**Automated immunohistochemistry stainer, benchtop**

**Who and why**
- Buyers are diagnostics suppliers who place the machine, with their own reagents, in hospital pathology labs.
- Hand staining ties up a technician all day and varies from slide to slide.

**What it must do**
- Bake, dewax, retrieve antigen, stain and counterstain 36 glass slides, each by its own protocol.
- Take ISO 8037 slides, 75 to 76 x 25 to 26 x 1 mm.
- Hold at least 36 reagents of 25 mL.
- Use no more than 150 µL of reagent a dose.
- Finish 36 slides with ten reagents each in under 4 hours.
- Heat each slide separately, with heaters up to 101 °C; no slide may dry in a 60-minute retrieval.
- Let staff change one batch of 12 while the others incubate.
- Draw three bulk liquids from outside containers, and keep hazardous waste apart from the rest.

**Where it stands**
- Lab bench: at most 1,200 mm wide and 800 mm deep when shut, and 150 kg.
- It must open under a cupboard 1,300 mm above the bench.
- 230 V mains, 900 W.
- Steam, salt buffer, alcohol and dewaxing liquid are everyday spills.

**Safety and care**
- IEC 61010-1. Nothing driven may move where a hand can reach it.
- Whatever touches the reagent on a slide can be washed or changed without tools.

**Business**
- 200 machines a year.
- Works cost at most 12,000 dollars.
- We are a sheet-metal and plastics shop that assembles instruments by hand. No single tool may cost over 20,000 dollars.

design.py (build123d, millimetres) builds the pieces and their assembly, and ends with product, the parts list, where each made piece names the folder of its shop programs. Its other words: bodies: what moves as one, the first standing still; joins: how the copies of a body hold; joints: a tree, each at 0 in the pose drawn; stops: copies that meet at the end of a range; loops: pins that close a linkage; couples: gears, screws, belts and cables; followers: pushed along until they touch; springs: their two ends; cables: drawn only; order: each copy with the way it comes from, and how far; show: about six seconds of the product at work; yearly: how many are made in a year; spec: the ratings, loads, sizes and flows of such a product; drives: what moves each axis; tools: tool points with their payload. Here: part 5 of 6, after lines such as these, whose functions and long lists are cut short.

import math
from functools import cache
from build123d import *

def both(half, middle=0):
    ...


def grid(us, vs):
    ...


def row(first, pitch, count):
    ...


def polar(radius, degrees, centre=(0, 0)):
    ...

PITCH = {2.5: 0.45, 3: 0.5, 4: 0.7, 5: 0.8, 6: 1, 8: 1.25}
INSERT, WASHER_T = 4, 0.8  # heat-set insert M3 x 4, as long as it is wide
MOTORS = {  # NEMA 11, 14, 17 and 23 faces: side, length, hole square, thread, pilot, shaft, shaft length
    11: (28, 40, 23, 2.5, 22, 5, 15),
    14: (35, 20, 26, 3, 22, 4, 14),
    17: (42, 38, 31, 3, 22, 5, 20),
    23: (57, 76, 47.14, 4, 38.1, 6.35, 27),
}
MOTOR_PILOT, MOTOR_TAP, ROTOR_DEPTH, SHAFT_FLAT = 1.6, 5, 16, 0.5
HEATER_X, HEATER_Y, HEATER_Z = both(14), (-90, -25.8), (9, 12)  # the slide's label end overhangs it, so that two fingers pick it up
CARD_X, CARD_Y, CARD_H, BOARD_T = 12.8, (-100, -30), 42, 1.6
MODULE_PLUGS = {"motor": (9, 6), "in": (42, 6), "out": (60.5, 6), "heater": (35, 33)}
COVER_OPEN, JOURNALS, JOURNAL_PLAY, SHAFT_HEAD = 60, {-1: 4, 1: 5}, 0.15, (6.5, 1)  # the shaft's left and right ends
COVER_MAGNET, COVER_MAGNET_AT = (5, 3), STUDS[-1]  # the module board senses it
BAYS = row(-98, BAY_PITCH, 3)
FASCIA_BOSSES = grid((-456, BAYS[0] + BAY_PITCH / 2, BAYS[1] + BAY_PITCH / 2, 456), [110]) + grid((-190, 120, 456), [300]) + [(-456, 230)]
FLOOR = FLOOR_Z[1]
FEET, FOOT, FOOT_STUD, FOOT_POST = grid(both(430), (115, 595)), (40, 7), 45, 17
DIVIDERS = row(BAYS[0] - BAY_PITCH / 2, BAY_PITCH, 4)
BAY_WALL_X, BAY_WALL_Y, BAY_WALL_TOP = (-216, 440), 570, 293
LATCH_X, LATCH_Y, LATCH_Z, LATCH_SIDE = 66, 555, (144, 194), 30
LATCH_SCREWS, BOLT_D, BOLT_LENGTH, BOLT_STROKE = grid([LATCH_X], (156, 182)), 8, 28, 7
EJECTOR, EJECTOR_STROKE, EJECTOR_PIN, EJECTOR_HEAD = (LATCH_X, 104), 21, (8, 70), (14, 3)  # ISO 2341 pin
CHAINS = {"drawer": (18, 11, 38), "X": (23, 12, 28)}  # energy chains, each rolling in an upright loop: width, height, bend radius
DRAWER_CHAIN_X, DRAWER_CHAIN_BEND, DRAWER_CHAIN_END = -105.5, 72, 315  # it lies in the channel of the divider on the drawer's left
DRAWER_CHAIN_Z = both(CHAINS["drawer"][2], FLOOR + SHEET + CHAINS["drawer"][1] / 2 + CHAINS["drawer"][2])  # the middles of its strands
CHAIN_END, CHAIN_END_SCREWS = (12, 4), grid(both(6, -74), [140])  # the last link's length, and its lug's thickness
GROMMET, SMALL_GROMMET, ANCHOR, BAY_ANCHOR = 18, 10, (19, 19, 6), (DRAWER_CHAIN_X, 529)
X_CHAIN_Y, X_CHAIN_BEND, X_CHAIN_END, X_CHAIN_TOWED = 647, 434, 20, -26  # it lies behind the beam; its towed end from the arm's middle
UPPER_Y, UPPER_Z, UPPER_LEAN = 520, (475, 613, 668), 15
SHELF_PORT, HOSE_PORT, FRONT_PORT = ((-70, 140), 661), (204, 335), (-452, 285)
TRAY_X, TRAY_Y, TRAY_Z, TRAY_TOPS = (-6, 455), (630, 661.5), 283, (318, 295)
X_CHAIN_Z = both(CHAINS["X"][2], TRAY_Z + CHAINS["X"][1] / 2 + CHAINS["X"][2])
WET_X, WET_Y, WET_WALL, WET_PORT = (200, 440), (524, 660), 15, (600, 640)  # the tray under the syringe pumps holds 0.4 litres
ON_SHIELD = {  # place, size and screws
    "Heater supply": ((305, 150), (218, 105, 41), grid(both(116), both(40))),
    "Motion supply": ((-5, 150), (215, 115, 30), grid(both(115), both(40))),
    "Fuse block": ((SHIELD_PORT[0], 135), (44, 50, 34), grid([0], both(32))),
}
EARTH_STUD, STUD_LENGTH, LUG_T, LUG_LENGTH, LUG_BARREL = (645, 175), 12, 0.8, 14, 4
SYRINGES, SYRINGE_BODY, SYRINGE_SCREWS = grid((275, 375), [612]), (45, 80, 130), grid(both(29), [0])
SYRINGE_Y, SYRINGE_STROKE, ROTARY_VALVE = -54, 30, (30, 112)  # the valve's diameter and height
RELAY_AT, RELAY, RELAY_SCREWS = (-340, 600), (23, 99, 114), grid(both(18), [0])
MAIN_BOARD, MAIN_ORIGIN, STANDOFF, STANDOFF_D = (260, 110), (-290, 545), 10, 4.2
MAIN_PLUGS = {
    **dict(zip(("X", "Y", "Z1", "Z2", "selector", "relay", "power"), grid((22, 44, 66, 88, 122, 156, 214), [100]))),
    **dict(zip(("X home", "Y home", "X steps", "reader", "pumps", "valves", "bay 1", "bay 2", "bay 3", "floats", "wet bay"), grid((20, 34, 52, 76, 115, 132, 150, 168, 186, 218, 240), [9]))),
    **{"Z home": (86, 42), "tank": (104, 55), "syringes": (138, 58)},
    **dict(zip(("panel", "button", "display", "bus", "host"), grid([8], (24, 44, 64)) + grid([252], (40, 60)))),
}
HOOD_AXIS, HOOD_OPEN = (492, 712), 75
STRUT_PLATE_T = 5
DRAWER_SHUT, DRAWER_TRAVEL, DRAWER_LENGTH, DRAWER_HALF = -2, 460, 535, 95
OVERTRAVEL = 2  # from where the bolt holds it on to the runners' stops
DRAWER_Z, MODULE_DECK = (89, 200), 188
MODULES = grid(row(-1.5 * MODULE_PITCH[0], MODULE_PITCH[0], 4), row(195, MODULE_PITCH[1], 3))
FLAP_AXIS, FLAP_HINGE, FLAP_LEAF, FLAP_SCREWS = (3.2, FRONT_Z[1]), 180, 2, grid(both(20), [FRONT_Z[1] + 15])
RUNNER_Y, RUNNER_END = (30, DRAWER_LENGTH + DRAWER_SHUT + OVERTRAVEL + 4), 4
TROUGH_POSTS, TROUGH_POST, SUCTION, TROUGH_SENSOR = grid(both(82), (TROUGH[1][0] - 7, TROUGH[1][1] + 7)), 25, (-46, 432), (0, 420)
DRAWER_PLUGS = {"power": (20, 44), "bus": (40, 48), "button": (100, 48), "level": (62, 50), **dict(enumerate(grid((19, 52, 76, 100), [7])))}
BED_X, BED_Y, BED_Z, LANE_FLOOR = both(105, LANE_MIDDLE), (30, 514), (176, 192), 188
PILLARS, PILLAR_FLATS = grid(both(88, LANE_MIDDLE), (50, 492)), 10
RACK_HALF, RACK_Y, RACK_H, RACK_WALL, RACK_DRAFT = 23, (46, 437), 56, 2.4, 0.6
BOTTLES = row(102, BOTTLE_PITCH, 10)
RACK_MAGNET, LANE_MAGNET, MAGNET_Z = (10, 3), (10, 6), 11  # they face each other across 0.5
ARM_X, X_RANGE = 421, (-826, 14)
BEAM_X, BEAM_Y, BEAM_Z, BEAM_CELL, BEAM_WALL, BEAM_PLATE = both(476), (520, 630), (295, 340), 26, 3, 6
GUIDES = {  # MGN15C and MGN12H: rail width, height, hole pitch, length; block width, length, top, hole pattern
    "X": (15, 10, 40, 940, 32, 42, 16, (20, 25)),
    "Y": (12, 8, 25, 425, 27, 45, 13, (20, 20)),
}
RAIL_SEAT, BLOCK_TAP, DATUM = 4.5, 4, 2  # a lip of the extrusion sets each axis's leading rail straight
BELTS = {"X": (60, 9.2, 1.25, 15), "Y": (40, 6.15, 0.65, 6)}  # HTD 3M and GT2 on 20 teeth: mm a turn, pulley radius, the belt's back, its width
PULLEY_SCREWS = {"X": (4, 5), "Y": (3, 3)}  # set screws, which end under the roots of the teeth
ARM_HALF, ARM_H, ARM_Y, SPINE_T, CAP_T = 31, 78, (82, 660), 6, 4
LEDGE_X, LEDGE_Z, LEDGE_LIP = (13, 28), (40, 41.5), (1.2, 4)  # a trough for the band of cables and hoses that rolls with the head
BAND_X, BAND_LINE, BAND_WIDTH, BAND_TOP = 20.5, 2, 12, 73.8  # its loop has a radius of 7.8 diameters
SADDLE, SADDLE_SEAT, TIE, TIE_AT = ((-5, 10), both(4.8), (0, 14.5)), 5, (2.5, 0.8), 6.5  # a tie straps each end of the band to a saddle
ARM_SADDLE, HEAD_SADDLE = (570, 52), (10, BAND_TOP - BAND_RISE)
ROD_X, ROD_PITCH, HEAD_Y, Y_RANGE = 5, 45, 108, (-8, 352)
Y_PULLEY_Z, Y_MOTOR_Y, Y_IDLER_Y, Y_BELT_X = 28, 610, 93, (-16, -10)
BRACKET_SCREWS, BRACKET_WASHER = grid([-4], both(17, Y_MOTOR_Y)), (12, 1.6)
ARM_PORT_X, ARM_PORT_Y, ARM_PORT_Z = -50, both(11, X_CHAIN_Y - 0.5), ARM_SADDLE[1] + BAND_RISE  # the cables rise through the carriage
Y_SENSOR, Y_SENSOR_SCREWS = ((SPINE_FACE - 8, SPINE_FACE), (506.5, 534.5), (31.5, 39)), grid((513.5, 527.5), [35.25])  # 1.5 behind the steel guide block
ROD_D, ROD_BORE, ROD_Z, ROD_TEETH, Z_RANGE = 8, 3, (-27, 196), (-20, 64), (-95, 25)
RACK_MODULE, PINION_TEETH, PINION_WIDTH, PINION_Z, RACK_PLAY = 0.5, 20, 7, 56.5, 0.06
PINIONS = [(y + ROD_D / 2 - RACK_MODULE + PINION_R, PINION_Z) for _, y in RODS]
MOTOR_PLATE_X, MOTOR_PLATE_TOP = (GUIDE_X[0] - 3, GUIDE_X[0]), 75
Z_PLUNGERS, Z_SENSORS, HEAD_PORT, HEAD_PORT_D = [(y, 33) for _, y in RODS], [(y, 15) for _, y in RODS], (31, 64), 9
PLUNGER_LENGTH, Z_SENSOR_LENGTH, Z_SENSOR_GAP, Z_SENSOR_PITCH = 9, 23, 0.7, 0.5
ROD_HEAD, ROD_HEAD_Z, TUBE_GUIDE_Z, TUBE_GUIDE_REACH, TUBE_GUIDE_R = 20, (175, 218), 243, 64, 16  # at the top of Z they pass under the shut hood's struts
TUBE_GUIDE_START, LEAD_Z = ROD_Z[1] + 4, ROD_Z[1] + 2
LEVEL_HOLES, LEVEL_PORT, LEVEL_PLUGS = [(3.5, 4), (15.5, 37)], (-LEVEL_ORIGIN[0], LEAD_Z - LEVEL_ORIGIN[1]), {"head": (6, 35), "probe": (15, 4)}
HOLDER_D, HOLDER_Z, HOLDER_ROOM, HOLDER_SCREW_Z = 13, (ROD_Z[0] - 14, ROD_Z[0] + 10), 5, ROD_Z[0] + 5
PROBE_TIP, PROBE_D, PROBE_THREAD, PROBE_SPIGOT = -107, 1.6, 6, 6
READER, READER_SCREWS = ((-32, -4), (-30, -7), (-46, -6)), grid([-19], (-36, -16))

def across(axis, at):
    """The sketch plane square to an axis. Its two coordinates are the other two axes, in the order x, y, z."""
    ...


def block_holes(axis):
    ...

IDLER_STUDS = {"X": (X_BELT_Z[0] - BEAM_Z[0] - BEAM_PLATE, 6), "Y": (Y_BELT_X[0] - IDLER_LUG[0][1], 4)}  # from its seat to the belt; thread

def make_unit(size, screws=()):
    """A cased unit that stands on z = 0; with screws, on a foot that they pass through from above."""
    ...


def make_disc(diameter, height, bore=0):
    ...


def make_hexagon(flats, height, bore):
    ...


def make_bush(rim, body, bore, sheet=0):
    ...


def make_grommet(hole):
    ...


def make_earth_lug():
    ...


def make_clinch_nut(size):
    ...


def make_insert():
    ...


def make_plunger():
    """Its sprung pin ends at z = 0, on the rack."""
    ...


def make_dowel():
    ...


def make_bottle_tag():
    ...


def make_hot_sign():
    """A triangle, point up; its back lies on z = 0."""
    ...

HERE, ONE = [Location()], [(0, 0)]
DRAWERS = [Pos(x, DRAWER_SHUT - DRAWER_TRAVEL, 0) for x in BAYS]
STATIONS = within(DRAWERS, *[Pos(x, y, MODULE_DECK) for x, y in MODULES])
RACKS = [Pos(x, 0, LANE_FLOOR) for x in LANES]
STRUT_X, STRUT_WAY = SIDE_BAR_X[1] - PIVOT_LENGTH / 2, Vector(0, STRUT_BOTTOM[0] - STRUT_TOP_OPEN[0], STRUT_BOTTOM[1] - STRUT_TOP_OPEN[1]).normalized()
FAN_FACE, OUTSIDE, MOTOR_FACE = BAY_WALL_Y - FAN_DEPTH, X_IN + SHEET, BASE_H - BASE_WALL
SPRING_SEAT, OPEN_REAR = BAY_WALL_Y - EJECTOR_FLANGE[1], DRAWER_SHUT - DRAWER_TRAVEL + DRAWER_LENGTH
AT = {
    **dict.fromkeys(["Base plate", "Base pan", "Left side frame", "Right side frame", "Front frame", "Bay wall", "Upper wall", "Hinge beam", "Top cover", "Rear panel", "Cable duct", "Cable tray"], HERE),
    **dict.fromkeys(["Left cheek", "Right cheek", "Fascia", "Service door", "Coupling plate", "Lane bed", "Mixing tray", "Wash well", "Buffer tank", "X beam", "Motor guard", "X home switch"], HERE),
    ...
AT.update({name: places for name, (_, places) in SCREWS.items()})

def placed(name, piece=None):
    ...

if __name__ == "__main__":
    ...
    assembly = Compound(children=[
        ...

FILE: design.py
        *placed("Bed pillar", make_hexagon(PILLAR_FLATS, BED_Z[0] - FLOOR, 5)),  # Bed pillar
        *placed("Grommet", make_grommet(GROMMET)),  # Grommet
        *placed("Drawer grommet", make_grommet(GROMMET)),  # Drawer grommet
        *placed("Small grommet", make_grommet(SMALL_GROMMET)),  # Small grommet
        *placed("Drain grommet", make_grommet(SMALL_GROMMET)),  # Drain grommet
        *placed("Head grommet", make_bush(HEAD_PORT_D + 0.7, HEAD_PORT_D - 0.1, 7.6, MOTOR_PLATE_X[1] - MOTOR_PLATE_X[0])),  # Head grommet
        *placed("Tube bush", make_bush(ROD_D, ROD_D - 1.9, 3.5)),  # Tube bush
        *placed("Earth lock washer", make_disc(8, WASHER_T, 4.3)),  # Earth lock washer
        *placed("Earth lug", make_earth_lug()),  # Earth lug
        *placed("Earth stud", make_disc(4, STUD_LENGTH)),  # Earth stud
        *placed("Earth nut", make_hexagon(7, 3.2, 4)),  # Earth nut
        *placed("Divider nut", make_clinch_nut(4)),  # Divider nut
        *placed("Fan nut", make_clinch_nut(4)),  # Fan nut
        *placed("Front frame nut", make_clinch_nut(4)),  # Front frame nut
        *placed("Upper wall nut", make_clinch_nut(4)),  # Upper wall nut
        *placed("Rear panel nut", make_clinch_nut(4)),  # Rear panel nut
        *placed("Side frame nut", make_clinch_nut(4)),  # Side frame nut
        *placed("Supply nut", make_clinch_nut(4)),  # Supply nut
        *placed("Shelf nut", make_clinch_nut(4)),  # Shelf nut
        *placed("Drawer switch nut", make_clinch_nut(3)),  # Drawer switch nut
        *placed("Hood switch nut", make_clinch_nut(3)),  # Hood switch nut
        *placed("Front wall nut", make_clinch_nut(3)),  # Front wall nut
        *placed("Rear wall nut", make_clinch_nut(3)),  # Rear wall nut
        *placed("Front insert", make_insert()),  # Front insert
        *placed("Flap insert", make_insert()),  # Flap insert
        *placed("Rack magnet", make_disc(*RACK_MAGNET)),  # Rack magnet
        *placed("Lane magnet", make_disc(*LANE_MAGNET)),  # Lane magnet
        *placed("Cover magnet", make_disc(*COVER_MAGNET)),  # Cover magnet
        *placed("Arm dowel", make_dowel()),  # Arm dowel
        *placed("Y stop pin", make_dowel()),  # Y stop pin
        *placed("Front bond washer", make_disc(8, WASHER_T, 4.3)),  # Front bond washer
        *placed("Rear bond washer", make_disc(8, WASHER_T, 4.3)),  # Rear bond washer
        *placed("Side bond washer", make_disc(10, WASHER_T, 5.3)),  # Side bond washer
        *placed("Pan bond washer", make_disc(10, WASHER_T, 5.3)),  # Pan bond washer
        *placed("Wall bond washer", make_disc(8, WASHER_T, 4.3)),  # Wall bond washer
        *placed("Top bond washer", make_disc(8, WASHER_T, 4.3)),  # Top bond washer
        *placed("Upper bond washer", make_disc(8, WASHER_T, 4.3)),  # Upper bond washer
        *placed("Y bracket washer", make_disc(*BRACKET_WASHER, 4.3)),  # Y bracket washer
        *placed("Cable anchor", make_unit(ANCHOR)),  # Cable anchor
        *placed("Hot sign", make_hot_sign()),  # Hot sign
        *placed("Bottle tag", make_bottle_tag()),  # Bottle tag
        *placed("Z plunger", make_plunger()),  # Z plunger
        *placed("Z home switch", make_disc(5, Z_SENSOR_LENGTH)),  # Z home switch
        *placed("Main standoff", make_disc(STANDOFF_D, STANDOFF, 3)),  # Main standoff
        *placed("Drawer standoff", make_disc(STANDOFF_D, STANDOFF, 3)),  # Drawer standoff
        *placed("Trough standoff", make_disc(STANDOFF_D, TROUGH_POST, 3)),  # Trough standoff
        *placed("Pan screw"),  # Pan screw
        *placed("Divider screw"),  # Divider screw
        *placed("Runner floor screw"),  # Runner floor screw
        *placed("Drawer chain screw"),  # Drawer chain screw
        *placed("X chain screw"),  # X chain screw
        *placed("Chain end screw"),  # Chain end screw
        *placed("Tow screw"),  # Tow screw
        *placed("Unit screw"),  # Unit screw
        *placed("Dock screw"),  # Dock screw
        *placed("Supply screw"),  # Supply screw
        *placed("Pillar screw"),  # Pillar screw
        *placed("Bed screw"),  # Bed screw
        *placed("Station screw"),  # Station screw
        *placed("Magnet bar screw"),  # Magnet bar screw
        *placed("Tag board screw"),  # Tag board screw
        *placed("Post foot screw"),  # Post foot screw
        *placed("Post head screw"),  # Post head screw
        *placed("Front frame screw"),  # Front frame screw
        *placed("Wall foot screw"),  # Wall foot screw
        *placed("Side frame screw"),  # Side frame screw
        *placed("Hinge beam screw"),  # Hinge beam screw
        *placed("Cross wall screw"),  # Cross wall screw
        *placed("Upper wall screw"),  # Upper wall screw
        *placed("Strut block screw"),  # Strut block screw
        *placed("Cheek screw"),  # Cheek screw
        *placed("Fascia screw"),  # Fascia screw
        *placed("Panel board screw"),  # Panel board screw
        *placed("Rear panel screw"),  # Rear panel screw
        *placed("Rear side screw"),  # Rear side screw
        *placed("Tray screw"),  # Tray screw
        *placed("Top cover screw"),  # Top cover screw
        *placed("Top cover rear screw"),  # Top cover rear screw
        *placed("Fan screw"),  # Fan screw
        *placed("Latch screw"),  # Latch screw
        *placed("Shelf screw"),  # Shelf screw
        *placed("Syringe pump screw"),  # Syringe pump screw
        *placed("Main board screw"),  # Main board screw
        *placed("Hood bar screw"),  # Hood bar screw
        *placed("Hood magnet screw"),  # Hood magnet screw
        *placed("Hood switch screw"),  # Hood switch screw
        *placed("Drawer switch screw"),  # Drawer switch screw
        *placed("Drawer magnet screw"),  # Drawer magnet screw
        *placed("Strut plate screw"),  # Strut plate screw
        *placed("Hinge foot screw"),  # Hinge foot screw
        *placed("Hinge leaf screw"),  # Hinge leaf screw
        *placed("Runner screw"),  # Runner screw
        *placed("End wall screw"),  # End wall screw
        *placed("Deck screw"),  # Deck screw
        *placed("Flap hinge screw"),  # Flap hinge screw
        *placed("Flap screw"),  # Flap screw
        *placed("Drawer front screw"),  # Drawer front screw
        *placed("Rear wall screw"),  # Rear wall screw
        *placed("Trough screw"),  # Trough screw
        *placed("Drawer board screw"),  # Drawer board screw
        *placed("Module screw"),  # Module screw
        *placed("Cover motor screw"),  # Cover motor screw
        *placed("Housing screw"),  # Housing screw
        *placed("X rail screw"),  # X rail screw
        *placed("X motor screw"),  # X motor screw
        *placed("Guard screw"),  # Guard screw
        *placed("X switch screw"),  # X switch screw
        *placed("X block screw"),  # X block screw
        *placed("X clamp screw"),  # X clamp screw
        *placed("X jaw screw"),  # X jaw screw
        *placed("Root cover screw"),  # Root cover screw
        *placed("Arm saddle screw"),  # Arm saddle screw
        *placed("Head saddle screw"),  # Head saddle screw
        *placed("Spine screw"),  # Spine screw
        *placed("Y rail screw"),  # Y rail screw
        *placed("Y switch screw"),  # Y switch screw
        *placed("Arm cover screw"),  # Arm cover screw
        *placed("Arm cap screw"),  # Arm cap screw
        *placed("Y bracket screw"),  # Y bracket screw
        *placed("Y motor screw"),  # Y motor screw
        *placed("Z motor screw"),  # Z motor screw
        *placed("Rod guide screw"),  # Rod guide screw
        *placed("Y clamp screw"),  # Y clamp screw
        *placed("Reader foot screw"),  # Reader foot screw
        *placed("Reader screw"),  # Reader screw
        *placed("X pulley screw"),  # X pulley screw
        *placed("Y pulley screw"),  # Y pulley screw
        *placed("Rod head screw"),  # Rod head screw
        *placed("Holder screw"),  # Holder screw
        *placed("Level board screw"),  # Level board screw
    ])


# ---------------------------------------------------------------- the product
WHITE, PAINT, BLACK, DARK = "#dfe5e9 plastic", "#d9dfe3 paint", "#1d1e20 plastic", "#232427 paint"
TINT, GREEN, BOARD = "#5f5c82 clear", "#8fe3c0 plastic", "#3f9b35 plastic"
UP, DOWN, FORE, AFT, LEFT, RIGHT = [0, 0, 1], [0, 0, -1], [0, -1, 0], [0, 1, 0], [-1, 0, 0], [1, 0, 0]
SIDES, PAIR = ("Left", "Middle", "Right"), (1, 2)
EACH_DRAWER, EACH_RACK, EACH_MODULE = (range(1, len(places) + 1) for places in (DRAWERS, RACKS, STATIONS))


def made(folder, material, finish, **more):
    return {"folder": folder, "material": material, "finish": finish, **more}


def bought(name, finish, **more):
    return {"bought": name, "finish": finish, **more}


def threads(axis, span, centres, size, male=False):
    return [{"male": male, "d": size, "pitch": PITCH[size], **{end: list(across(axis, at).from_local_coords(centre)) for end, at in zip(("from", "to"), span)}} for centre in centres]


def motor(size, name, grams):
    holes, thread = MOTORS[size][2:4]
    return bought(name, DARK, material="steel", grams=grams, threads=threads("Z", (0, -MOTOR_TAP), grid(both(holes / 2), both(holes / 2)), thread))


def block_threads(axis):
    return threads("Z", (GUIDES[axis][6], GUIDES[axis][6] - BLOCK_TAP), block_holes(axis), 3)


def pulley_thread(axis, motor):
    _, radius, _, width = BELTS[axis]
    return threads("X", (radius, MOTORS[motor][5] / 2), [(0, width / 2)], PULLEY_SCREWS[axis][0])


def stud_thread(axis):
    rise, size = IDLER_STUDS[axis]
    return threads("Z", (-rise, -rise - 6), ONE, size, True)


PIVOT = bought("shoulder screw ISO 7379 6 x M5", "stainless steel", material="steel", threads=threads("Z", (0, -STRUT_PLATE_T), ONE, 5, True))
COUPLING = bought("valved bulkhead quick coupling, M12 x 1", "white plastic", threads=[{"male": True, "d": 12, "pitch": 1, "from": [0, 0, 0], "to": [0, 0, -18]}])
MANIFOLD_UNIT = bought("manifold, four inlets with solenoid valves 24 V 3 W, one outlet", "#c9b48a plastic", grams=320)
LEVEL_SWITCH = bought("self-adhesive capacitive level switch 24 V", BLACK)
LATCH = "solenoid bolt 24 V 12 W, locked without current, chromed bolt in a PTFE-lined bush, with two guard contacts, terminals for a guard switch in series, and hand release"
DRAWER_CHAIN, X_CHAIN = "energy chain 15 x 8, R 38, with end brackets", "energy chain 20 x 9, R 28, with end brackets"
GUARD_SWITCH = bought("coded magnetic safety switch 24 V, two channels and a signal contact, sure to close at 8 mm", BLACK)
GUARD_MAGNET = bought("coded magnet for safety switch", BLACK)
LEAK_SWITCH = bought("self-adhesive leak sensor 24 V", BLACK)


def copies(names, share=1, shares=1):
    """The copies of the pieces named (with commas between), or the share of them that belongs to one of several like units."""
    found = []
    for name in names.split(", "):
        count = len(AT[name]) // shares
        found += [f"{name}-{k + 1}" for k in range((share - 1) * count, share * count)]
    return found


def place_of(copy):
    name, _, number = copy.rpartition("-")
    return AT[name][int(number) - 1]


def spot(copy, *point):
    """A point of a copy, in the product's frame."""
    return [round(v, 3) for v in (place_of(copy) * Pos(*point or (0, 0, 0))).position]


def way_of(copy, *way):
    return [round(v, 6) + 0.0 for v in Vector((place_of(copy) * Pos(*way)).position) - place_of(copy).position]


def put(what, way=None, travel=0):
    return {"put": what, **({"from": way, "travel": travel} if way else {})}


def axially(what, travel=35):
    """Steps for screws and the like: each goes in along its own axis."""
    ways = {copy: tuple(way_of(copy, 0, 0, 1)) for copy in what}
    return [put([copy for copy in what if ways[copy] == way], list(way), travel) for way in dict.fromkeys(ways.values())]


def group(name, steps, way, travel):
    return [{"group": name, "steps": steps}, put([f"@{name}"], way, travel)]


def fitted(host, fittings, way, travel):
    """A piece goes in with the nuts or inserts that were pressed into it beforehand."""
    return group(f"{host} with fittings", [put([host]), *axially(fittings, 10)], way, travel)


def joined(first, second, how, shares=1):
    return [[a, b, how] for k in range(1, shares + 1) for a in copies(first, k, shares) for b in copies(second, k, shares)]


def joint(name, kind, on, at, axis, span=None, **more):
    return {"name": name, "type": kind, "on": on, "moves": name, "at": at, "axis": axis, **({"range": list(span)} if span else {}), **more}


def drawer_of(module):
    return f"drawer {(module - 1) // len(MODULES) + 1}"


def module_steps(m):
    def own(names):
        return copies(names, m, len(STATIONS))

    plate = group(f"cover plate {m}", [put(own("Cover plate")), put(own("Cover seal"), DOWN, 5)], FORE, 70)
    return [
        put(own("Module base")),
        put(own("Heater plate, Slide clip"), UP, 10),
        put(own("Drain tube"), DOWN, 20),
        put(own("Foil heater"), DOWN, 15),
        *group(f"cover drive {m}", [put(own("Cover motor, Cover rotor")), put(own("Worm"), UP, 15)], DOWN, 30),
        put(own("Cover motor screw"), UP, 25),
        {"put": own("Glass slide"), "path": [[0, 3, 0], [0, 0, 20]]},
        *group(f"cover {m}", [put(own("Cover frame")), put(own("Cover magnet"), DOWN, 10), *plate], UP, 25),
        {"put": own("Worm wheel"), "path": [[0, -1.2, 0], [0, 0, 20]]},
        put(own("Cover shaft"), RIGHT, 45),
        put(own("Gear housing"), UP, 25),
        put(own("Housing screw"), UP, 25),
        put(own("Gear cap"), UP, 15),
        put(own("Module board"), DOWN, 50),
    ]


def drawer_steps(d):
    def own(names):
        return copies(names, d, len(DRAWERS))

    modules = EACH_MODULE[(d - 1) * len(MODULES) : d * len(MODULES)]
    front = [
        put([f"{SIDES[d - 1]} drawer front-1"]),
        *axially(own("Front insert"), 10),
        put(own("Drawer button"), FORE, 20),
        *fitted(f"Drawer front wall-{d}", own("Front wall nut"), AFT, 30),
        *axially(own("Drawer front screw")),
    ]
    rear = [put(own("Drawer rear wall")), *axially(own("Rear wall nut, Drawer grommet, Drain grommet")), *axially(own("Drawer magnet")), *axially(own("Drawer magnet screw"))]
    deck = [put(own("Module deck")), *[step for m in modules for step in group(f"module {m}", module_steps(m), UP, 90)], put(own("Module screw"), UP, 40)]
    flap = [put(own("Flap hinge foot, Flap hinge leaf")), *fitted(f"{SIDES[d - 1]} flap-1", own("Flap insert"), UP, 20), {"put": own("Flap screw"), "path": [[0, 0, -6.5], [0, 40, 0]]}]
    return [
        put(own("Drawer pan")),
        put(own("Drawer standoff, Trough standoff"), DOWN, 30),
        *[put([f"Runner channel-{k}", f"Runner bar-{k}"], DOWN, 20) for k in (2 * d - 1, 2 * d)],
        put(own("Runner screw"), UP, 120),
        *group(f"drawer rear {d}", rear, UP, 120),
        *axially(own("End wall screw")[2:]),
        put(own("Drawer striker"), AFT, 20),
        *axially(own("Rear wall screw")),
        *group(f"trough {d}", [put(own("Drain trough")), put(own("Trough lid"), UP, 10), put(own("Trough sensor"), UP, 10)], UP, 120),
        put(own("Drawer board"), UP, 120),
        put(own("Trough screw, Drawer board screw"), UP, 120),
        *group(f"drawer front {d}", front, FORE, 40),
        *axially(own("End wall screw")[:2]),
        *group(f"deck {d}", deck, UP, 100),
        *axially(own("Deck screw")),
        *group(f"flap {d}", flap, UP, 40),
        {"put": own("Flap hinge screw"), "path": [[0, 0, 8.1], [0, 55, 0], [0, 0, 30]]},
    ]


def rack_steps(r):
    bottles = range((r - 1) * len(BOTTLES) + 1, r * len(BOTTLES) + 1)
    steps = [put([f"Reagent rack-{r}"]), put([f"Rack magnet-{r}"], AFT, 10)]
    for b in bottles:
        steps += group(f"bottle {b}", [put([f"Reagent bottle-{b}"]), put([f"Bottle lid-{b}"], UP, 10), put([f"Bottle tag-{b}"], AFT, 20)], UP, 70)
    return steps


def cheek_steps(k, name, inside):
    outside = [-v for v in inside]
    fittings = [put(copies("Mains inlet"), outside, 40)] if k == 2 else [put(copies("Coupling plate"), inside, 50), put(copies("Fluid coupling, Float socket"), outside, 30), put(copies("Coupling nut"), inside, 50), put(copies("Data socket"), outside, 40)]
    return group(name, [put(copies(name)), put([f"Side window-{k}"], inside, 50), put(copies("Cheek boss", k, 2), inside, 50), *fittings], outside, 80)


def side_frame_steps(k, name, inside):
    earth = [put(copies("Earth stud"), RIGHT, 15), *[put(copies(piece), inside, 15) for piece in ("Earth lock washer", "Earth lug", "Earth nut")]] * (k == 2)
    steps = [put(copies(name)), *axially(copies("Side frame nut", k, 2), 10), put(copies("Strut block, X buffer", k, 2), inside, 20), *axially(copies("Strut block screw", k, 2)), *earth]
    return group(name, steps, [-v for v in inside], 60)


*BAY_GROMMETS, SIDE_GROMMET, SHIELD_GROMMET, WET_GROMMET = copies("Small grommet, Grommet")
BAY_SPACERS, HOOD_SPACERS = copies("Switch spacer")[: len(BAYS)], copies("Switch spacer")[len(BAYS) :]
BAY_WALL_STEPS = [
    put(copies("Bay wall")),
    *axially(copies("Fan nut, Drawer switch nut, Fan, Ejector bush") + BAY_GROMMETS + BAY_SPACERS),
    *axially(copies("Fan guard, Ejector spring, Drawer switch")),
    *axially(copies("Ejector pin"), 80),
    put(copies("Ejector clip"), LEFT, 15),
    *[put(copies("Drawer latch, Latch bolt", d, len(DRAWERS)), FORE, 20) for d in EACH_DRAWER],
    *axially(copies("Fan screw, Latch screw, Drawer switch screw")),
]
SHIELD_STEPS = [put(copies("Supply shield")), *axially(copies("Supply nut") + [SHIELD_GROMMET], 10), put(copies(", ".join(ON_SHIELD)), AFT, 60), *axially(copies("Supply screw"), 60)]
DOCK_STEPS = [put(copies("Tank dock")), *axially(copies("Dock coupling, Tank sensor")), *axially(copies("Dock nut"))]
BED_STEPS = [
    put(copies("Lane bed")),
    *fitted("Magnet bar-1", copies("Lane magnet"), UP, 20),
    put(copies("Mixing tray, Wash well"), UP, 20),
    *axially(copies("Station screw, Magnet bar screw, Tag board")),
    *axially(copies("Tag board screw")),
]
BEAM_STEPS = [
    put(copies("X beam")),
    put(copies("X motor, X rotor"), DOWN, 40),
    *axially(copies("X motor screw"), 60),
    put(copies("X pulley"), UP, 50),
    *axially(copies("X pulley screw"), 20),
    put(copies("X idler, X idler stud"), UP, 50),
    {"put": copies("X belt"), "in_place": "wound"},
    put(copies("X rail nut"), RIGHT, BEAM_X[1] - BEAM_X[0]),
    *[put(copies("X rail, X block", k, 2), UP, 20) for k in PAIR],
    *axially(copies("X rail screw")),
    put(copies("Motor guard"), FORE, 20),
    *axially(copies("Guard screw")),
    put(copies("X home switch"), AFT, 20),
    *axially(copies("X switch screw")),
]
CARRIAGE_STEPS = [put(copies("X carriage")), put(copies("Arm dowel"), UP, 15), put(copies("X belt clamp"), DOWN, 20), *axially(copies("X clamp screw"))]
Z_DRIVE_STEPS = [put(copies("Z motor plate")), put(copies("Head grommet"), LEFT, 10), *[put(copies("Z motor, Z rotor", k, 2), LEFT, 25) for k in PAIR], *axially(copies("Z motor screw")), put(copies("Z pinion"), RIGHT, 20)]
Y_DRIVE_STEPS = [put(copies("Y motor bracket")), put(copies("Y motor, Y rotor"), LEFT, 30), *axially(copies("Y motor screw")), put(copies("Y pulley"), RIGHT, 30), *axially(copies("Y pulley screw"), 25)]
ARM_STEPS = [
    put(copies("Arm spine")),
    put(copies("Y stop pin"), UP, 15),
    put(copies("Y rail, Y block"), LEFT, 70),
    *axially(copies("Y rail screw"), 70),
    put(copies("Y home switch"), LEFT, 70),
    *axially(copies("Y switch screw"), 70),
    put(["Band saddle-1"], LEFT, 70),
    *axially(copies("Arm saddle screw"), 70),
    *group("rod guide", [put(copies("Rod guide")), put(["Band saddle-2"], RIGHT, 20), *axially(copies("Head saddle screw"))], LEFT, 60),
    put(copies("Z rack"), UP, 100),
    *group("Z drive", Z_DRIVE_STEPS, LEFT, 60),
    *axially(copies("Rod guide screw, Z plunger, Z home switch"), 50),
    *group("Y drive", Y_DRIVE_STEPS, UP, 90),
    *axially(copies("Y bracket washer"), 90),
    *axially(copies("Y bracket screw"), 90),
    *group("arm cap", [put(copies("Arm cap")), put(copies("Y idler, Y idler stud"), RIGHT, 60)], FORE, 40),
    *axially(copies("Arm cap screw")),
    put(copies("Y belt clamp"), LEFT, 40),
    *axially(copies("Y clamp screw"), 40),
    {"put": copies("Y belt"), "in_place": "wound"},
    {"put": copies("Arm band tie, Head band tie"), "in_place": "tied"},
]
ROD_STEPS = [
    *[step for k in PAIR for step in group(f"rod head {k}", [put([f"Rod head-{k}"]), put([f"Level board-{k}"], RIGHT, 10), *axially(copies("Level board screw", k, 2))], UP, 50)],
    put(copies("Tube guide"), UP, 40),
    put(copies("Tube bush"), LEFT, 10),
    *[step for k in PAIR for step in group(f"probe {k}", [put([f"Probe holder-{k}"]), put([f"Probe-{k}"], DOWN, 20)], DOWN, 20)],
    *axially(copies("Rod head screw, Holder screw")),
    *group("reader", [put(copies("Reader bracket")), put(copies("Code reader"), LEFT, 20), *axially(copies("Reader screw"))], DOWN, 130),
    *axially(copies("Reader foot screw"), 130),
]
FRONT_STEPS = [
    put(copies("Fascia")),
    put(copies("Fascia boss")[: len(FASCIA_BOSSES)] + copies("Panel boss"), AFT, 30),
    put(copies("Lane lens, Power button"), FORE, 45),
    put(copies("Panel board"), AFT, 20),
    *axially(copies("Panel board screw")),
    *fitted("Front frame-1", copies("Front frame nut, Hood switch nut"), AFT, 30),
    *axially(copies("Fascia screw"), 45),
    put(copies("Switch holder"), AFT, 30),
    *axially(copies("Hood switch")),
    *axially(copies("Hood switch screw")),
]
UPPER_STEPS = [
    put(copies("Upper wall")),
    *axially(copies("Upper wall nut, Shelf nut"), 10),
    put(copies("Main standoff"), DOWN, 15),
    put(copies("Cable duct"), DOWN, 20),
    put(copies("Hot sign"), FORE, 10),
    put(copies("Main board"), UP, 200),
    *axially(copies("Main board screw"), 200),
    *group("wet tray", [put(copies("Wet tray")), *axially(copies("Tray leak sensor, Bubble sensor") + [WET_GROMMET], 20)], AFT, 160),
    *[step for k in PAIR for step in group(f"syringe pump {k}", [put(copies("Syringe pump, Syringe plunger", k, 2)), *axially(copies("Relief valve", k, 2), 15)], UP, 200)],
    put(copies("Safety relay"), UP, 200),
    *axially(copies("Shelf screw, Syringe pump screw"), 200),
]
HOOD_STEPS = [
    put(copies("Hood front bar")),
    put(["Hood side bar-1"], LEFT, 30),
    put(copies("Hood rear bar"), RIGHT, 30),
    put(["Hood side bar-2"], RIGHT, 30),
    *axially(copies("Hood bar screw"), 40),
    put(["Strut plate-1"], LEFT, 30),
    put(["Strut plate-2"], RIGHT, 30),
    *axially(copies("Strut plate screw")),
    put(copies("Hood pane"), way_of("Hood pane-1", 0, -0.7071, 0.7071), 60),
    *axially(copies("Time display, Hood bumper")),
    *[step for copy in HOOD_SPACERS + copies("Hood magnet") for step in axially([copy])],
    *axially(copies("Hood magnet screw")),
]
DOOR_STEPS = [put(copies("Service door")), put(copies("Fascia boss")[len(FASCIA_BOSSES) :], AFT, 10), put(copies("Door magnet"), AFT, 10)]
TRAY_STEPS = [put(copies("Cable tray")), put(copies("X chain, X chain end"), UP, 80), *axially(copies("X chain screw"))]
DIVIDER_NUTS = {host: copies("Divider nut", k + 1, len(DIVIDERS)) for k, host in enumerate(copies("Divider, Side deck"))}

ORDER = [
    put(copies("Base plate")),
    *[step for host, nuts in DIVIDER_NUTS.items() for step in fitted(host, nuts, UP, 30)],
    put(copies("Bed pillar"), UP, 30),
    *[put(copies("Drawer chain, Chain end", d, len(DRAWERS)), RIGHT, 30) for d in EACH_DRAWER],
    *axially(copies("Divider screw, Pillar screw, Drawer chain screw")),
    put(copies("Foot post"), DOWN, 20),
    put(copies("Base pan"), DOWN, 70),
    *axially(copies("Pan bond washer"), 80),
    *axially(copies("Pan screw"), 80),
    *[step for k in range(1, len(FEET) + 1) for step in group(f"foot {k}", [put([f"Foot-{k}"]), put([f"Foot nut-{k}"], UP, 40)], DOWN, 40)],
    put(copies("Beam post, Diaphragm pump, Valve manifold, Selector manifold, Leak sensor, Cable anchor"), UP, 30),
    *group("tank dock", DOCK_STEPS, UP, 60),
    *axially(copies("Unit screw, Dock screw"), 250),
    {"put": copies("Post foot screw"), "path": [[0, 0, 35], [40, 0, 0], [0, 0, 250]]},  # the key reaches them through the holes in the posts' heads
    *group("supplies", SHIELD_STEPS, UP, 250),
    *group("bay wall", BAY_WALL_STEPS, UP, 250),
    *axially(copies("Wall bond washer"), 250),
    *axially(copies("Wall foot screw"), 250),
    *group("lane bed", BED_STEPS, UP, 150),
    *axially(copies("Bed screw"), 150),
    *group("beam", BEAM_STEPS, UP, 120),
    *axially(copies("Post head screw")),
    *group("X carriage", CARRIAGE_STEPS, UP, 80),
    *axially(copies("X block screw")),
    {"put": copies("X belt jaw"), "path": [[0, 2, 0], [-100, 0, 0], [0, 0, 60]]},
    *axially(copies("X jaw screw"), 80),
    *group("cable tray", TRAY_STEPS, AFT, 60),
    *axially(copies("Tray screw, Tow screw"), 60),
    *group("arm", ARM_STEPS, UP, 80),
    *axially(copies("Spine screw"), 100),
    *ROD_STEPS,
    *group("front", FRONT_STEPS, FORE, 60),
    *axially(copies("Front bond washer"), 60),
    *axially(copies("Front frame screw"), 60),
    *side_frame_steps(1, "Left side frame", RIGHT),
    *side_frame_steps(2, "Right side frame", LEFT),
    *axially(copies("Side bond washer")),
    *axially(copies("Side frame screw")),
    put([SIDE_GROMMET], RIGHT, 10),
    *group("upper housing", UPPER_STEPS, UP, 400),
    put(copies("Hinge beam"), UP, 80),
    *axially(copies("Upper bond washer")),
    *axially(copies("Hinge beam screw, Cross wall screw, Upper wall screw")),
    *cheek_steps(1, "Left cheek", RIGHT),
    *cheek_steps(2, "Right cheek", LEFT),
    *[{"put": copies("Cheek screw", k, 2)[:-1], "path": [[14 * inside, 0, 0], [0, 0, 500]]} for k, inside in zip(PAIR, (1, -1))],
    *[{"put": copies("Cheek screw", k, 2)[-1:], "path": [[45 * inside, 0, 0], [0, 100, 0]]} for k, inside in zip(PAIR, (1, -1))],
    *fitted("Rear panel-1", copies("Rear panel nut"), AFT, 30),
    *axially(copies("Rear bond washer")),
    *axially(copies("Rear panel screw, Rear side screw")),
    put(copies("Top cover"), UP, 120),
    *axially(copies("Top bond washer")),
    *axially(copies("Top cover screw, Top cover rear screw")),
    *[step for d in EACH_DRAWER for step in group(f"drawer {d}", drawer_steps(d), FORE, 600)],
    {"put": copies("Runner floor screw"), "path": [[0, 0, 270], [-45, 0, 0], [0, -700, 0]]},
    {"put": copies("Chain end screw"), "path": [[0, 40, 0], [0, 0, 400]]},
    # The arm's covers go on last, from the left, as they come off for service.
    {"put": copies("Arm cover"), "path": [[-130, 0, 0], [0, -700, 0]]},
    {"put": copies("Arm cover screw"), "path": [[-130, 0, 0], [0, -700, 0]]},
    {"put": copies("Root cover"), "path": [[-130, 0, 0], [0, 0, 5], [0, -700, 0]]},
    {"put": copies("Root cover screw"), "path": [[0, -40, 0], [-130, 0, 0], [0, -600, 0]]},
    *[put(copies("Hinge foot, Hinge leaf", k, 2), UP, 60) for k in PAIR],
    *axially(copies("Hinge foot screw")),
    *group("hood", HOOD_STEPS, way_of("Hood rear bar-1", 0, 0, 1), 80),
    *axially(copies("Hinge leaf screw")),
    *[put(copies("Strut tube, Strut rod", k, 2), way, 25) for k, way in ((1, RIGHT), (2, LEFT))],
    *axially(copies("Upper strut pivot, Lower strut pivot"), 25),
    *[step for r in EACH_RACK for step in group(f"rack {r}", rack_steps(r), FORE, 460)],
    {"put": copies("Mixing vial"), "path": [[0, 0, 150], [0, -600, 0]]},
    put(copies("Buffer tank"), FORE, 260),
    *group("door", DOOR_STEPS, FORE, 40),
]

MODULE_FIXED = "Module base, Heater plate, Slide clip, Drain tube, Foil heater, Glass slide, Gear housing, Gear cap, Cover motor, Module board, Module screw, Cover motor screw, Housing screw"
DRAWER_FIXED = (
    "Drawer pan, Drawer front wall, Drawer rear wall, Module deck, Drain trough, Trough lid, Trough sensor, Trough standoff, Drawer board, Drawer standoff, Drawer button, Drawer striker, Chain end, "
    "Runner bar, Flap hinge foot, Drawer grommet, Drain grommet, Front wall nut, Rear wall nut, Front insert, Runner screw, End wall screw, Deck screw, Flap hinge screw, Drawer front screw, "
    "Rear wall screw, Trough screw, Drawer board screw, Chain end screw, Drawer magnet, Drawer magnet screw"
)

BODIES = {
    "frame": copies("Base plate"),
    "X": copies(
        "X carriage, X block, Arm dowel, X belt clamp, X belt jaw, Arm spine, Arm cover, Arm cap, Y motor bracket, Root cover, Y home switch, Y rail, Y motor, Y idler stud, Y belt, X block screw, X clamp screw, "
        "X jaw screw, Root cover screw, Spine screw, Y rail screw, Y switch screw, Arm cover screw, Arm cap screw, Y bracket washer, Y bracket screw, Y motor screw, "
        "X chain end, Tow screw, Arm band tie, Arm saddle screw, Y stop pin"
    ) + ["Band saddle-1"],
    "Y": copies(
        "Rod guide, Y block, Z motor plate, Head grommet, Z motor, Z plunger, Z home switch, Y belt clamp, Reader bracket, Code reader, Z motor screw, Rod guide screw, Y clamp screw, Reader foot screw, Reader screw, "
        "Head band tie, Head saddle screw"
    ) + ["Band saddle-2"],
    **{f"Z{k}": copies("Z rack, Rod head, Tube guide, Tube bush, Probe holder, Probe, Level board, Rod head screw, Holder screw, Level board screw", k, 2) for k in PAIR},
    **{f"Z{k} rotor": copies("Z rotor, Z pinion", k, 2) for k in PAIR},
    **{f"{axis} rotor": copies(f"{axis} rotor, {axis} pulley, {axis} pulley screw") for axis in "XY"},
    **{f"{axis} idler": copies(f"{axis} idler") for axis in "XY"},
    **{f"syringe {k}": [f"Syringe plunger-{k}"] for k in PAIR},
    "hood": copies("Hood pane, Hood side bar, Hood front bar, Hood rear bar, Hood bumper, Hood magnet, Time display, Hinge leaf, Strut plate, Upper strut pivot, Hood bar screw, Hood magnet screw, Strut plate screw, Hinge leaf screw") + HOOD_SPACERS,
    **{f"strut {k}": [f"Strut tube-{k}"] for k in PAIR},
    **{f"strut rod {k}": [f"Strut rod-{k}"] for k in PAIR},
    **{f"drawer {d}": copies(f"{DRAWER_FIXED}, {MODULE_FIXED}", d, len(DRAWERS)) + [f"{SIDES[d - 1]} drawer front-1"] for d in EACH_DRAWER},
    **{f"flap {d}": copies("Flap hinge leaf, Flap insert, Flap screw", d, len(DRAWERS)) + [f"{SIDES[d - 1]} flap-1"] for d in EACH_DRAWER},
    **{f"latch {d}": [f"Latch bolt-{d}"] for d in EACH_DRAWER},
    **{f"ejector {d}": copies("Ejector pin, Ejector clip, Ejector spring", d, len(DRAWERS)) for d in EACH_DRAWER},
    **{f"rack {r}": copies("Reagent rack, Rack magnet, Reagent bottle, Bottle lid, Bottle tag", r, len(RACKS)) for r in EACH_RACK},
    **{f"cover {m}": copies("Cover frame, Cover magnet, Cover plate, Cover seal, Cover shaft, Worm wheel", m, len(STATIONS)) for m in EACH_MODULE},
    **{f"worm {m}": copies("Cover rotor, Worm", m, len(STATIONS)) for m in EACH_MODULE},
}

NUT_HOSTS = {
    "Fan": "Bay wall", "Front frame": "Front frame", "Upper wall": "Upper wall", "Shelf": "Upper wall", "Rear panel": "Rear panel", "Supply": "Supply shield", "Drawer switch": "Bay wall", "Hood switch": "Front frame",
    "Front wall": "Drawer front wall", "Rear wall": "Drawer rear wall",
}
INSERT_HOSTS = {"Front insert": "drawer front", "Flap insert": "flap"}
MODULE_JOINS = [
    ("Module base", "Heater plate", "stake"), ("Foil heater", "Heater plate", "glue"), ("Glass slide", "Heater plate", "rests"), ("Module board", "Module base", "glue"), ("Gear cap", "Gear housing", "snap"),
    ("Worm", "Cover rotor", "press"), ("Worm wheel", "Cover shaft", "press"), ("Cover frame", "Cover shaft", "press"), ("Cover seal", "Cover plate", "overmould"),
    ("Cover magnet", "Cover frame", "glue"), ("Module base", "Slide clip", "stake"), ("Drain tube", "Module base", "glue"),
    ("Cover plate", "Cover frame", "snap"),
]
JOINS = [
    *[join for first, second, how in MODULE_JOINS for join in joined(first, second, how, len(STATIONS))],
    *joined("Bottle lid", "Reagent bottle", "weld", len(AT["Bottle lid"])),
    *joined("Bottle lid", "Reagent rack", "rests", len(RACKS)),
    *joined("Drain trough, Trough sensor", "Trough lid", "glue", len(DRAWERS)),
    *joined("Drawer standoff, Trough standoff", "Drawer pan", "press", len(DRAWERS)),
    *[[f"Drawer button-{d}", f"{SIDES[d - 1]} drawer front-1", "snap"] for d in EACH_DRAWER],
    *[[copy, f"{side} cheek-1", "glue"] for k, side in zip(PAIR, SIDES[::2]) for copy in copies("Side window, Cheek boss", k, 2)],
    *[[f"X buffer-{k}", f"{side} side frame-1", "glue"] for k, side in zip(PAIR, SIDES[::2])],
    *[[copy, "Fascia-1", "glue"] for copy in copies("Fascia boss")[: len(FASCIA_BOSSES)] + copies("Panel boss, Lane lens")],
    *[join for post, magnet in zip(copies("Fascia boss")[len(FASCIA_BOSSES) :], copies("Door magnet")) for join in ([post, "Service door-1", "glue"], [magnet, post, "glue"], [magnet, "Front frame-1", "magnet"])],
    *[[copy, "Bay wall-1", "snap"] for copy in BAY_GROMMETS],
    [SIDE_GROMMET, "Left side frame-1", "snap"],
    [SHIELD_GROMMET, "Supply shield-1", "snap"],
    [WET_GROMMET, "Wet tray-1", "snap"],
    *joined("Tray leak sensor, Bubble sensor", "Wet tray", "glue"),
    *[[tie, saddle, "tie"] for tie, saddle in zip(copies("Arm band tie, Head band tie"), copies("Band saddle"))],
    *[[nut, f"{side} side frame-1", "press"] for k, side in zip(PAIR, SIDES[::2]) for nut in copies("Side frame nut", k, 2)],
    *joined("Earth stud", "Right side frame", "press"),
    *joined("Ejector bush", "Bay wall", "press"),
    *joined("Ejector clip", "Ejector pin", "snap", len(DRAWERS)),
    *joined("Cable duct", "Upper wall", "weld"),
    *joined("Hot sign", "Upper wall", "glue"),
    *joined("Drawer grommet, Drain grommet", "Drawer rear wall", "snap", len(DRAWERS)),
    *[[nut, host, "press"] for host, nuts in DIVIDER_NUTS.items() for nut in nuts],
    *[join for nut, host in NUT_HOSTS.items() for join in joined(f"{nut} nut", host, "press", len(AT[host]))],
    *[[insert, f"{SIDES[d - 1]} {host}-1", "press"] for d in EACH_DRAWER for name, host in INSERT_HOSTS.items() for insert in copies(name, d, len(DRAWERS))],  # melted in
    *joined("Bottle tag", "Reagent bottle", "weld", len(AT["Bottle tag"])),
    *joined("Rack magnet", "Reagent rack", "glue", len(RACKS)),
    *joined("Lane magnet", "Magnet bar", "glue"),
    *joined("Mixing vial", "Mixing tray", "rests"),
    *joined("Cable anchor, Leak sensor", "Base plate", "glue"),
    *joined("Tank sensor", "Tank dock", "glue"),
    *joined("Arm dowel", "X carriage", "press"),
    *joined("Y stop pin", "Arm spine", "press"),
    *joined("Coupling plate", "Left cheek", "glue"),
    *joined("Data socket", "Left cheek", "snap"),
    *joined("Mains inlet", "Right cheek", "snap"),
    *joined("Power button", "Fascia", "snap"),
    *joined("Buffer tank", "Base plate", "rests"),
    *joined("Main standoff", "Upper wall", "press"),
    *joined("Hood side bar, Hood front bar, Hood rear bar, Time display", "Hood pane", "glue"),
    *joined("Hood bumper", "Hood front bar", "glue"),
    *joined("Z pinion", "Z rotor", "press", 2),
    *joined("Head grommet", "Z motor plate", "snap"),
    *joined("Tube bush", "Tube guide", "press", 2),
]

JOINTS = [
    joint("X", "slide", "frame", spot("X block-1"), RIGHT, X_RANGE),
    joint("Y", "slide", "X", spot("Y block-1"), AFT, Y_RANGE),
    # A plunger rubs on each rack with 2.3 N, twice its weight, so that the probe stays up without current.
    *[joint(f"Z{k}", "slide", "Y", spot(f"Z rack-{k}", 0, 0, PINION_Z), UP, Z_RANGE) for k in PAIR],
    *[joint(f"Z{k} rotor", "hinge", "Y", spot(f"Z rotor-{k}"), RIGHT) for k in PAIR],
    *[joint(f"X {wheel}", "hinge", "frame", spot(f"X {wheel}-1"), UP) for wheel in ("rotor", "idler")],
    *[joint(f"Y {wheel}", "hinge", "X", spot(f"Y {wheel}-1"), RIGHT) for wheel in ("rotor", "idler")],
    *[joint(f"syringe {k}", "slide", "frame", spot(f"Syringe plunger-{k}", 0, SYRINGE_Y, 60), UP, (0, SYRINGE_STROKE)) for k in PAIR],
    joint("hood", "hinge", "frame", [0, *HOOD_AXIS], RIGHT, (0, HOOD_OPEN), holds_by=["Strut rod-1", "Strut tube-1"]),
    *[joint(f"strut {k}", "hinge", "hood", spot(f"Strut tube-{k}"), RIGHT) for k in PAIR],
    *[joint(f"strut rod {k}", "slide", f"strut {k}", spot(f"Strut tube-{k}"), list(STRUT_WAY)) for k in PAIR],
    *[joint(f"drawer {d}", "slide", "frame", [BAYS[d - 1], RUNNER_Y[0] + 20, FLOOR + 6], AFT, (0, DRAWER_TRAVEL + OVERTRAVEL), after={f"flap {d}": 90, f"latch {d}": BOLT_STROKE}) for d in EACH_DRAWER],
    # A drawer stays bolted without current. Its button frees it once the gantry is parked, its covers are shut and its heaters are off and under 45 C, and the ejector throws it out far enough to be gripped.
    # Under the ejector's 9.8 N the bolt takes 8.4 N to draw, with its return spring and a friction of 0.3.
    *[joint(f"latch {d}", "slide", "frame", spot(f"Latch bolt-{d}", LATCH_X, LATCH_Y, LATCH_Z[0]), UP, (0, BOLT_STROKE)) for d in EACH_DRAWER],
    *[joint(f"ejector {d}", "slide", "frame", spot(f"Ejector bush-{d}"), AFT, (0, EJECTOR_STROKE)) for d in EACH_DRAWER],
    *[joint(f"flap {d}", "hinge", f"drawer {d}", spot(f"Flap hinge foot-{d}", 0, *FLAP_AXIS), RIGHT, (0, 90), holds_by=[f"Flap hinge leaf-{d}", f"Flap hinge foot-{d}"]) for d in EACH_DRAWER],
    # A pair of magnets draws each rack home against the end of its lane.
    *[joint(f"rack {r}", "slide", "frame", spot(f"Reagent rack-{r}", 0, sum(RACK_Y) / 2, 0), AFT, (BED_Y[0] - RACK_Y[1], 0), comes_out=True, lifts_off=True) for r in EACH_RACK],
    *[joint(f"cover {m}", "hinge", drawer_of(m), spot(f"Cover shaft-{m}"), LEFT, (0, COVER_OPEN)) for m in EACH_MODULE],
    *[joint(f"worm {m}", "hinge", drawer_of(m), spot(f"Cover rotor-{m}"), UP) for m in EACH_MODULE],
]

# ---------------------------------------------------------------- cables and tubes
LEAD, HOSE = "black rubber", "clear"
PLUG_H, RISER_Y, LOFT_Z, BACK_Y, UNDER_Z, HARNESS_Z = 6, 668, 525, 590, 160, 132
FEED_Y, HOSES_Y, HOSES_Z, CHAIN_LIFT = 605, 664, 312, 1  # the lines lie just over a chain's middle, clear of its foot
RISERS, LEVELS = iter(row(SHELF_PORT[0][0] + 4, 5, 41)), iter(row(285, -3.2, 17))
LEDGE_LINES = dict.fromkeys(["reader", "Z home", "Z1", "Z2", "hose 2", "hose 1"], BAND_LINE)  # bonded side by side into one flat band
ARM_LINES = {"Y": 3, "Y home": 3, **LEDGE_LINES}
DRAWER_LINES = {"bus": 3, "feed": 5, "waste": 4}


def laid(d, finish, *stops):
    """Straight runs between the points, with a bend at each corner; a fourth number is its radius. A name says which body carries the points after it."""
    body, bodies, points, radii = "frame", [], [], []
    for stop in stops:
        if isinstance(stop, str):
            body = stop
        else:
            bodies.append(body)
            points.append(Vector(*stop[:3]))
            radii.append(stop[3] if len(stop) > 3 else 3.2 * d)
    ways = [(b - a).normalized() for a, b in zip(points, points[1:])]
    through = [(bodies[0], points[0], ways[0])]
    for body, corner, radius, before, after in zip(bodies[1:], points[1:], radii[1:], ways, ways[1:]):
        reach = radius * math.tan(math.radians(before.get_angle(after)) / 2)
        through += [(body, corner - before * reach, before), (body, corner + after * reach, after)]
    through.append((bodies[-1], points[-1], ways[-1]))
    through = [this for this, following in zip(through, through[1:]) if (following[1] - this[1]).length > 0.1] + through[-1:]
    return {"d": d, "finish": finish, "through": [[body, [round(v, 2) for v in point], [round(v, 4) + 0.0 for v in way]] for body, point, way in through]}


def abreast(lines, name, gap):
    """Where a line lies from the middle of a flat band."""
    sizes = [d + gap for d in lines.values()]
    k = list(lines).index(name)
    return sum(sizes[:k]) + (sizes[k] - sum(sizes)) / 2


def plugged(board, plug, rise):
    """From a board's plug straight out, to the height rise over its underside."""
    return [spot(board, *plug, height) for height in (BOARD_T + PLUG_H, rise)]


def from_main(plug, top=LOFT_Z):
    return plugged("Main board-1", MAIN_PLUGS[plug], top - UPPER_Z[0] - STANDOFF)


def from_relay(terminal):
    return [spot("Safety relay-1", 0, 40 - 11 * terminal, RELAY[2] + rise) for rise in (0, 18)]


def riser(start, z):
    """From the upper housing down the duct to the height z."""
    x, level = next(RISERS), start[-1][2]
    return [*start, (x, RISER_Y, level), (x, RISER_Y, z)]


def to_left(start, x, z=None):
    """Over the supplies' roof to the left, and there down to the height z."""
    level = next(LEVELS)
    return [*riser(start, level), (x, RISER_Y, level), *[(x, RISER_Y, z)] * bool(z)]


def to_bay(start, x, z, level):
    """Over the supplies' roof to the back of the bay wall."""
    return [*riser(start, level), (x, BACK_Y, level), (x, BACK_Y, z)]


def to_front(start, x, z):
    return [*to_left(start, x, z), (x, 70, z)]


def in_arm(x, y, z):
    return spot("Arm spine-1", x, y, z)


def on_head(x, y, z):
    return spot("Rod guide-1", x, y, z)


def to_wet_bay(plug, place):
    """Through the grommet in the wet tray's wall."""
    y, z = polar(4.5, 72 * place, WET_PORT)
    return [*from_main(plug, z), (WET_X[0] - 40, y, z), (WET_X[0] + 25, y, z)]


def to_arm(name, height, start=None):
    """Down the duct, through the energy chain, and up through the carriage to a height in the root cover."""
    y, r = X_CHAIN_Y + abreast(ARM_LINES, name, 0.1), CHAINS["X"][2] - CHAIN_LIFT
    low, top = both(r, sum(X_CHAIN_Z) / 2)
    if start:
        down = [*start, (start[-1][0], y, low)]
    else:
        down = riser(from_main(name), low)
        down.append((down[-1][0] + 24, y, low))
    return [*down, (X_CHAIN_BEND + r, y, low, r), (X_CHAIN_BEND + r, y, top, r), "X", (ARM_X + ARM_PORT_X, y, top), in_arm(ARM_PORT_X, y, height)], y


def along_ledge(name, start=None):
    """Over the arm's saddle, along the trough, and up round a loop onto the head's saddle."""
    (first, y), low, x = to_arm(name, ARM_PORT_Z, start), LEDGE_Z[1] + BAND_LINE / 2, BAND_X + abreast(LEDGE_LINES, name, 0)
    tied, front, r = x + LEDGE_X[1] - SADDLE[2][1] + BAND_WIDTH / 2 - BAND_X, HEAD_Y - 14, (BAND_TOP - low) / 2
    trough = [in_arm(tied, y, ARM_PORT_Z), in_arm(tied, ARM_SADDLE[0] - 10, ARM_PORT_Z), in_arm(x, ARM_SADDLE[0] - 45, low)]
    return [*first, *trough, (*in_arm(x, front, low), r), (*in_arm(x, front, BAND_TOP), r), "Y"], x


def band_end(name):
    """Behind the head's saddle the band is parted, and the level boards' leads branch off the reader's."""
    return on_head(BAND_X + abreast(LEDGE_LINES, name, 0), HEAD_SADDLE[0] + SADDLE[0][1], BAND_TOP)


def to_head(name, turn, *rest, start=None):
    """Through the head to its motors' side."""
    x, (u, v) = BAND_X + abreast(LEDGE_LINES, name, 0), polar(2, turn, HEAD_PORT)
    return laid(BAND_LINE, LEAD, *(start or along_ledge(name)[0]), on_head(x, 23.5, BAND_TOP), on_head(x, u, v), on_head(rest[0][0], u, v), *[on_head(*point) for point in rest])


def probe_lines(k):
    """The hose and the level board's lead rise through the roof's slot, arch over to the tube guide and run down it. A coaxial lead joins board and needle."""
    (x, y), guide, board, over, duct, z = SYRINGES[k - 1], f"Tube guide-{k}", f"Level board-{k}", BAND_TOP + 1, HOSE_PORT[1] - 23 + 4 * k, HOSES_Z + 9 - 3 * k
    down = [(x, y + SYRINGE_Y - 12, VALVE_Z), (x, BUFFER_TEE[1], VALVE_Z), (duct, BUFFER_TEE[1], VALVE_Z), (duct, RISER_Y, VALVE_Z), (duct, RISER_Y, z)]
    first, lane = along_ledge(f"hose {k}", [*down, (duct - 30, HOSES_Y, z), (TRAY_X[0] - 20 + 3 * k, HOSES_Y, z)])

    def arch(start, aside):
        slot, left, cut = 22 + 5 * k + aside, -TUBE_GUIDE_REACH - 9, 0.6 * TUBE_GUIDE_R
        rising = [on_head(ROD_X + 2, slot, over), on_head(ROD_X + 2, slot, ARM_H + 18), on_head(ROD_X + left, slot, ARM_H + 50)]
        return [on_head(start, slot, over), *rising, f"Z{k}", *[spot(guide, u, aside, v) for u, v in ((left, TUBE_GUIDE_Z), (-cut, TUBE_GUIDE_Z), (0, TUBE_GUIDE_Z - cut))]]

    def to_plug(plug, side):
        u, v = LEVEL_PORT
        return [spot(board, u + side, v, BOARD_T + 2.4), spot(board, *LEVEL_PLUGS[plug], BOARD_T + 2.4)]

    spigot, splice, untied = HOLDER_Z[0] + PROBE_THREAD, BAND_X + abreast(LEDGE_LINES, "reader", 0), HEAD_SADDLE[0] + SADDLE[0][1]
    return [
        laid(BAND_LINE, HOSE, *first, on_head(lane, untied - 1, BAND_TOP), *arch(lane, -0.45), spot(guide, 0, -0.45, spigot + PROBE_SPIGOT)),
        laid(1.2, LEAD, "Y", band_end("reader"), *arch(splice, 1.15), spot(guide, 0.6, 1.15, LEAD_Z), *to_plug("head", -0.6)),
        laid(0.8, LEAD, f"Z{k}", spot(guide, 0, 1.05, spigot), spot(guide, 0, 1.05, LEAD_Z), *to_plug("probe", 0.6)),
    ]


def arm_cables():
    side, x, low, top = MOTORS[14][0] / 2, sum(Y_SENSOR[0]) / 2, sum(Y_SENSOR[2]) / 2, Y_PULLEY_Z + MOTORS[17][0] / 2
    (motor, _), (home, y), middle, tail = to_arm("Y", top + 10), to_arm("Y home", low), HEAD_PORT[0], ROD_X - ROD_D / 2 - Z_SENSOR_GAP - Z_SENSOR_LENGTH
    return [
        laid(3, LEAD, *motor, in_arm(ARM_PORT_X, Y_MOTOR_Y, top + 10), in_arm(ARM_PORT_X, Y_MOTOR_Y, top)),
        laid(3, LEAD, *home, in_arm(x, y, low), in_arm(x, Y_SENSOR[1][1], low)),
        laid(BAND_LINE, LEAD, *along_ledge("reader")[0], band_end("reader")),
        to_head("reader", 315, (-20, middle, 9.5), (-8, 8, 9.5), (-8, 8, -26), (-8, READER[1][1], -26), start=["Y", band_end("reader")]),
        to_head("Z home", 225, (tail - 1, middle, Z_SENSORS[0][1]), (tail - 1, *Z_SENSORS[0])),
        to_head("Z1", 135, (-13, PINIONS[0][0] + side + 1, 46)),
        to_head("Z2", 45, (-13, PINIONS[1][0] - side - 1, 46)),
        laid(3, LEAD, "Y", *[on_head(tail - 1.5, *sensor) for sensor in Z_SENSORS]),
        *[line for k in PAIR for line in probe_lines(k)],
    ]


def module_cables(m):
    body, base, board = drawer_of(m), f"Module base-{m}", f"Module board-{m}"
    cables, face = [], CARD_X + BOARD_T / 2
    for side in (-1, 1):  # two twisted pairs to each: heater and thermistor, coil A and coil B
        (u, v), x = MODULE_PLUGS["heater"], -2
        cables.append(laid(1.6, LEAD, body, *plugged(board, (u + 2 * side, v), face - x), spot(base, x, CARD_Y[1] - u - 2 * side, HEATER_Z[0] - 3)))
        (u, v), x = MODULE_PLUGS["motor"], -9 - side
        cables.append(laid(1.6, LEAD, body, *plugged(board, (u + 2 * side, v), face - x), spot(base, x, -MOTORS[11][0] / 2, MOTOR_FACE - CARD_H + v)))
    column, rank = (m - 1) % 4, (m - 1) % len(MODULES) // 4
    here = plugged(board, MODULE_PLUGS["in"], 23)
    source = plugged(f"Module board-{m + 4}", MODULE_PLUGS["out"], 23) if rank < 2 else plugged(f"Drawer board-{body[-1]}", DRAWER_PLUGS[column], HARNESS_Z - DRAWER_Z[0] - STANDOFF)
    return [*cables, laid(4, LEAD, body, *source, *[(*source[1][:2], HARNESS_Z)] * (rank < 2), (*here[1][:2], HARNESS_Z), *here[::-1])]


def to_drawer(d, name, wall, rear):
    """From a hole in the bay wall over the anchor, through the energy chain, and round to a hole in the drawer's rear wall."""
    bay, r = BAYS[d - 1], CHAINS["drawer"][2] - CHAIN_LIFT
    x, (low, top), front, behind = bay + DRAWER_CHAIN_X + abreast(DRAWER_LINES, name, 0.4), both(r, sum(DRAWER_CHAIN_Z) / 2), DRAWER_CHAIN_BEND - r, OPEN_REAR + CHAIN_END[0] + 16
    fixed = [(bay + wall[0], BAY_WALL_Y - 9, wall[1]), (x, BAY_WALL_Y - 30, low), (x, front, low, r), (x, front, top, r)]
    return [*fixed, f"drawer {d}", (x, behind, top), (bay + rear[0], behind, rear[1])]
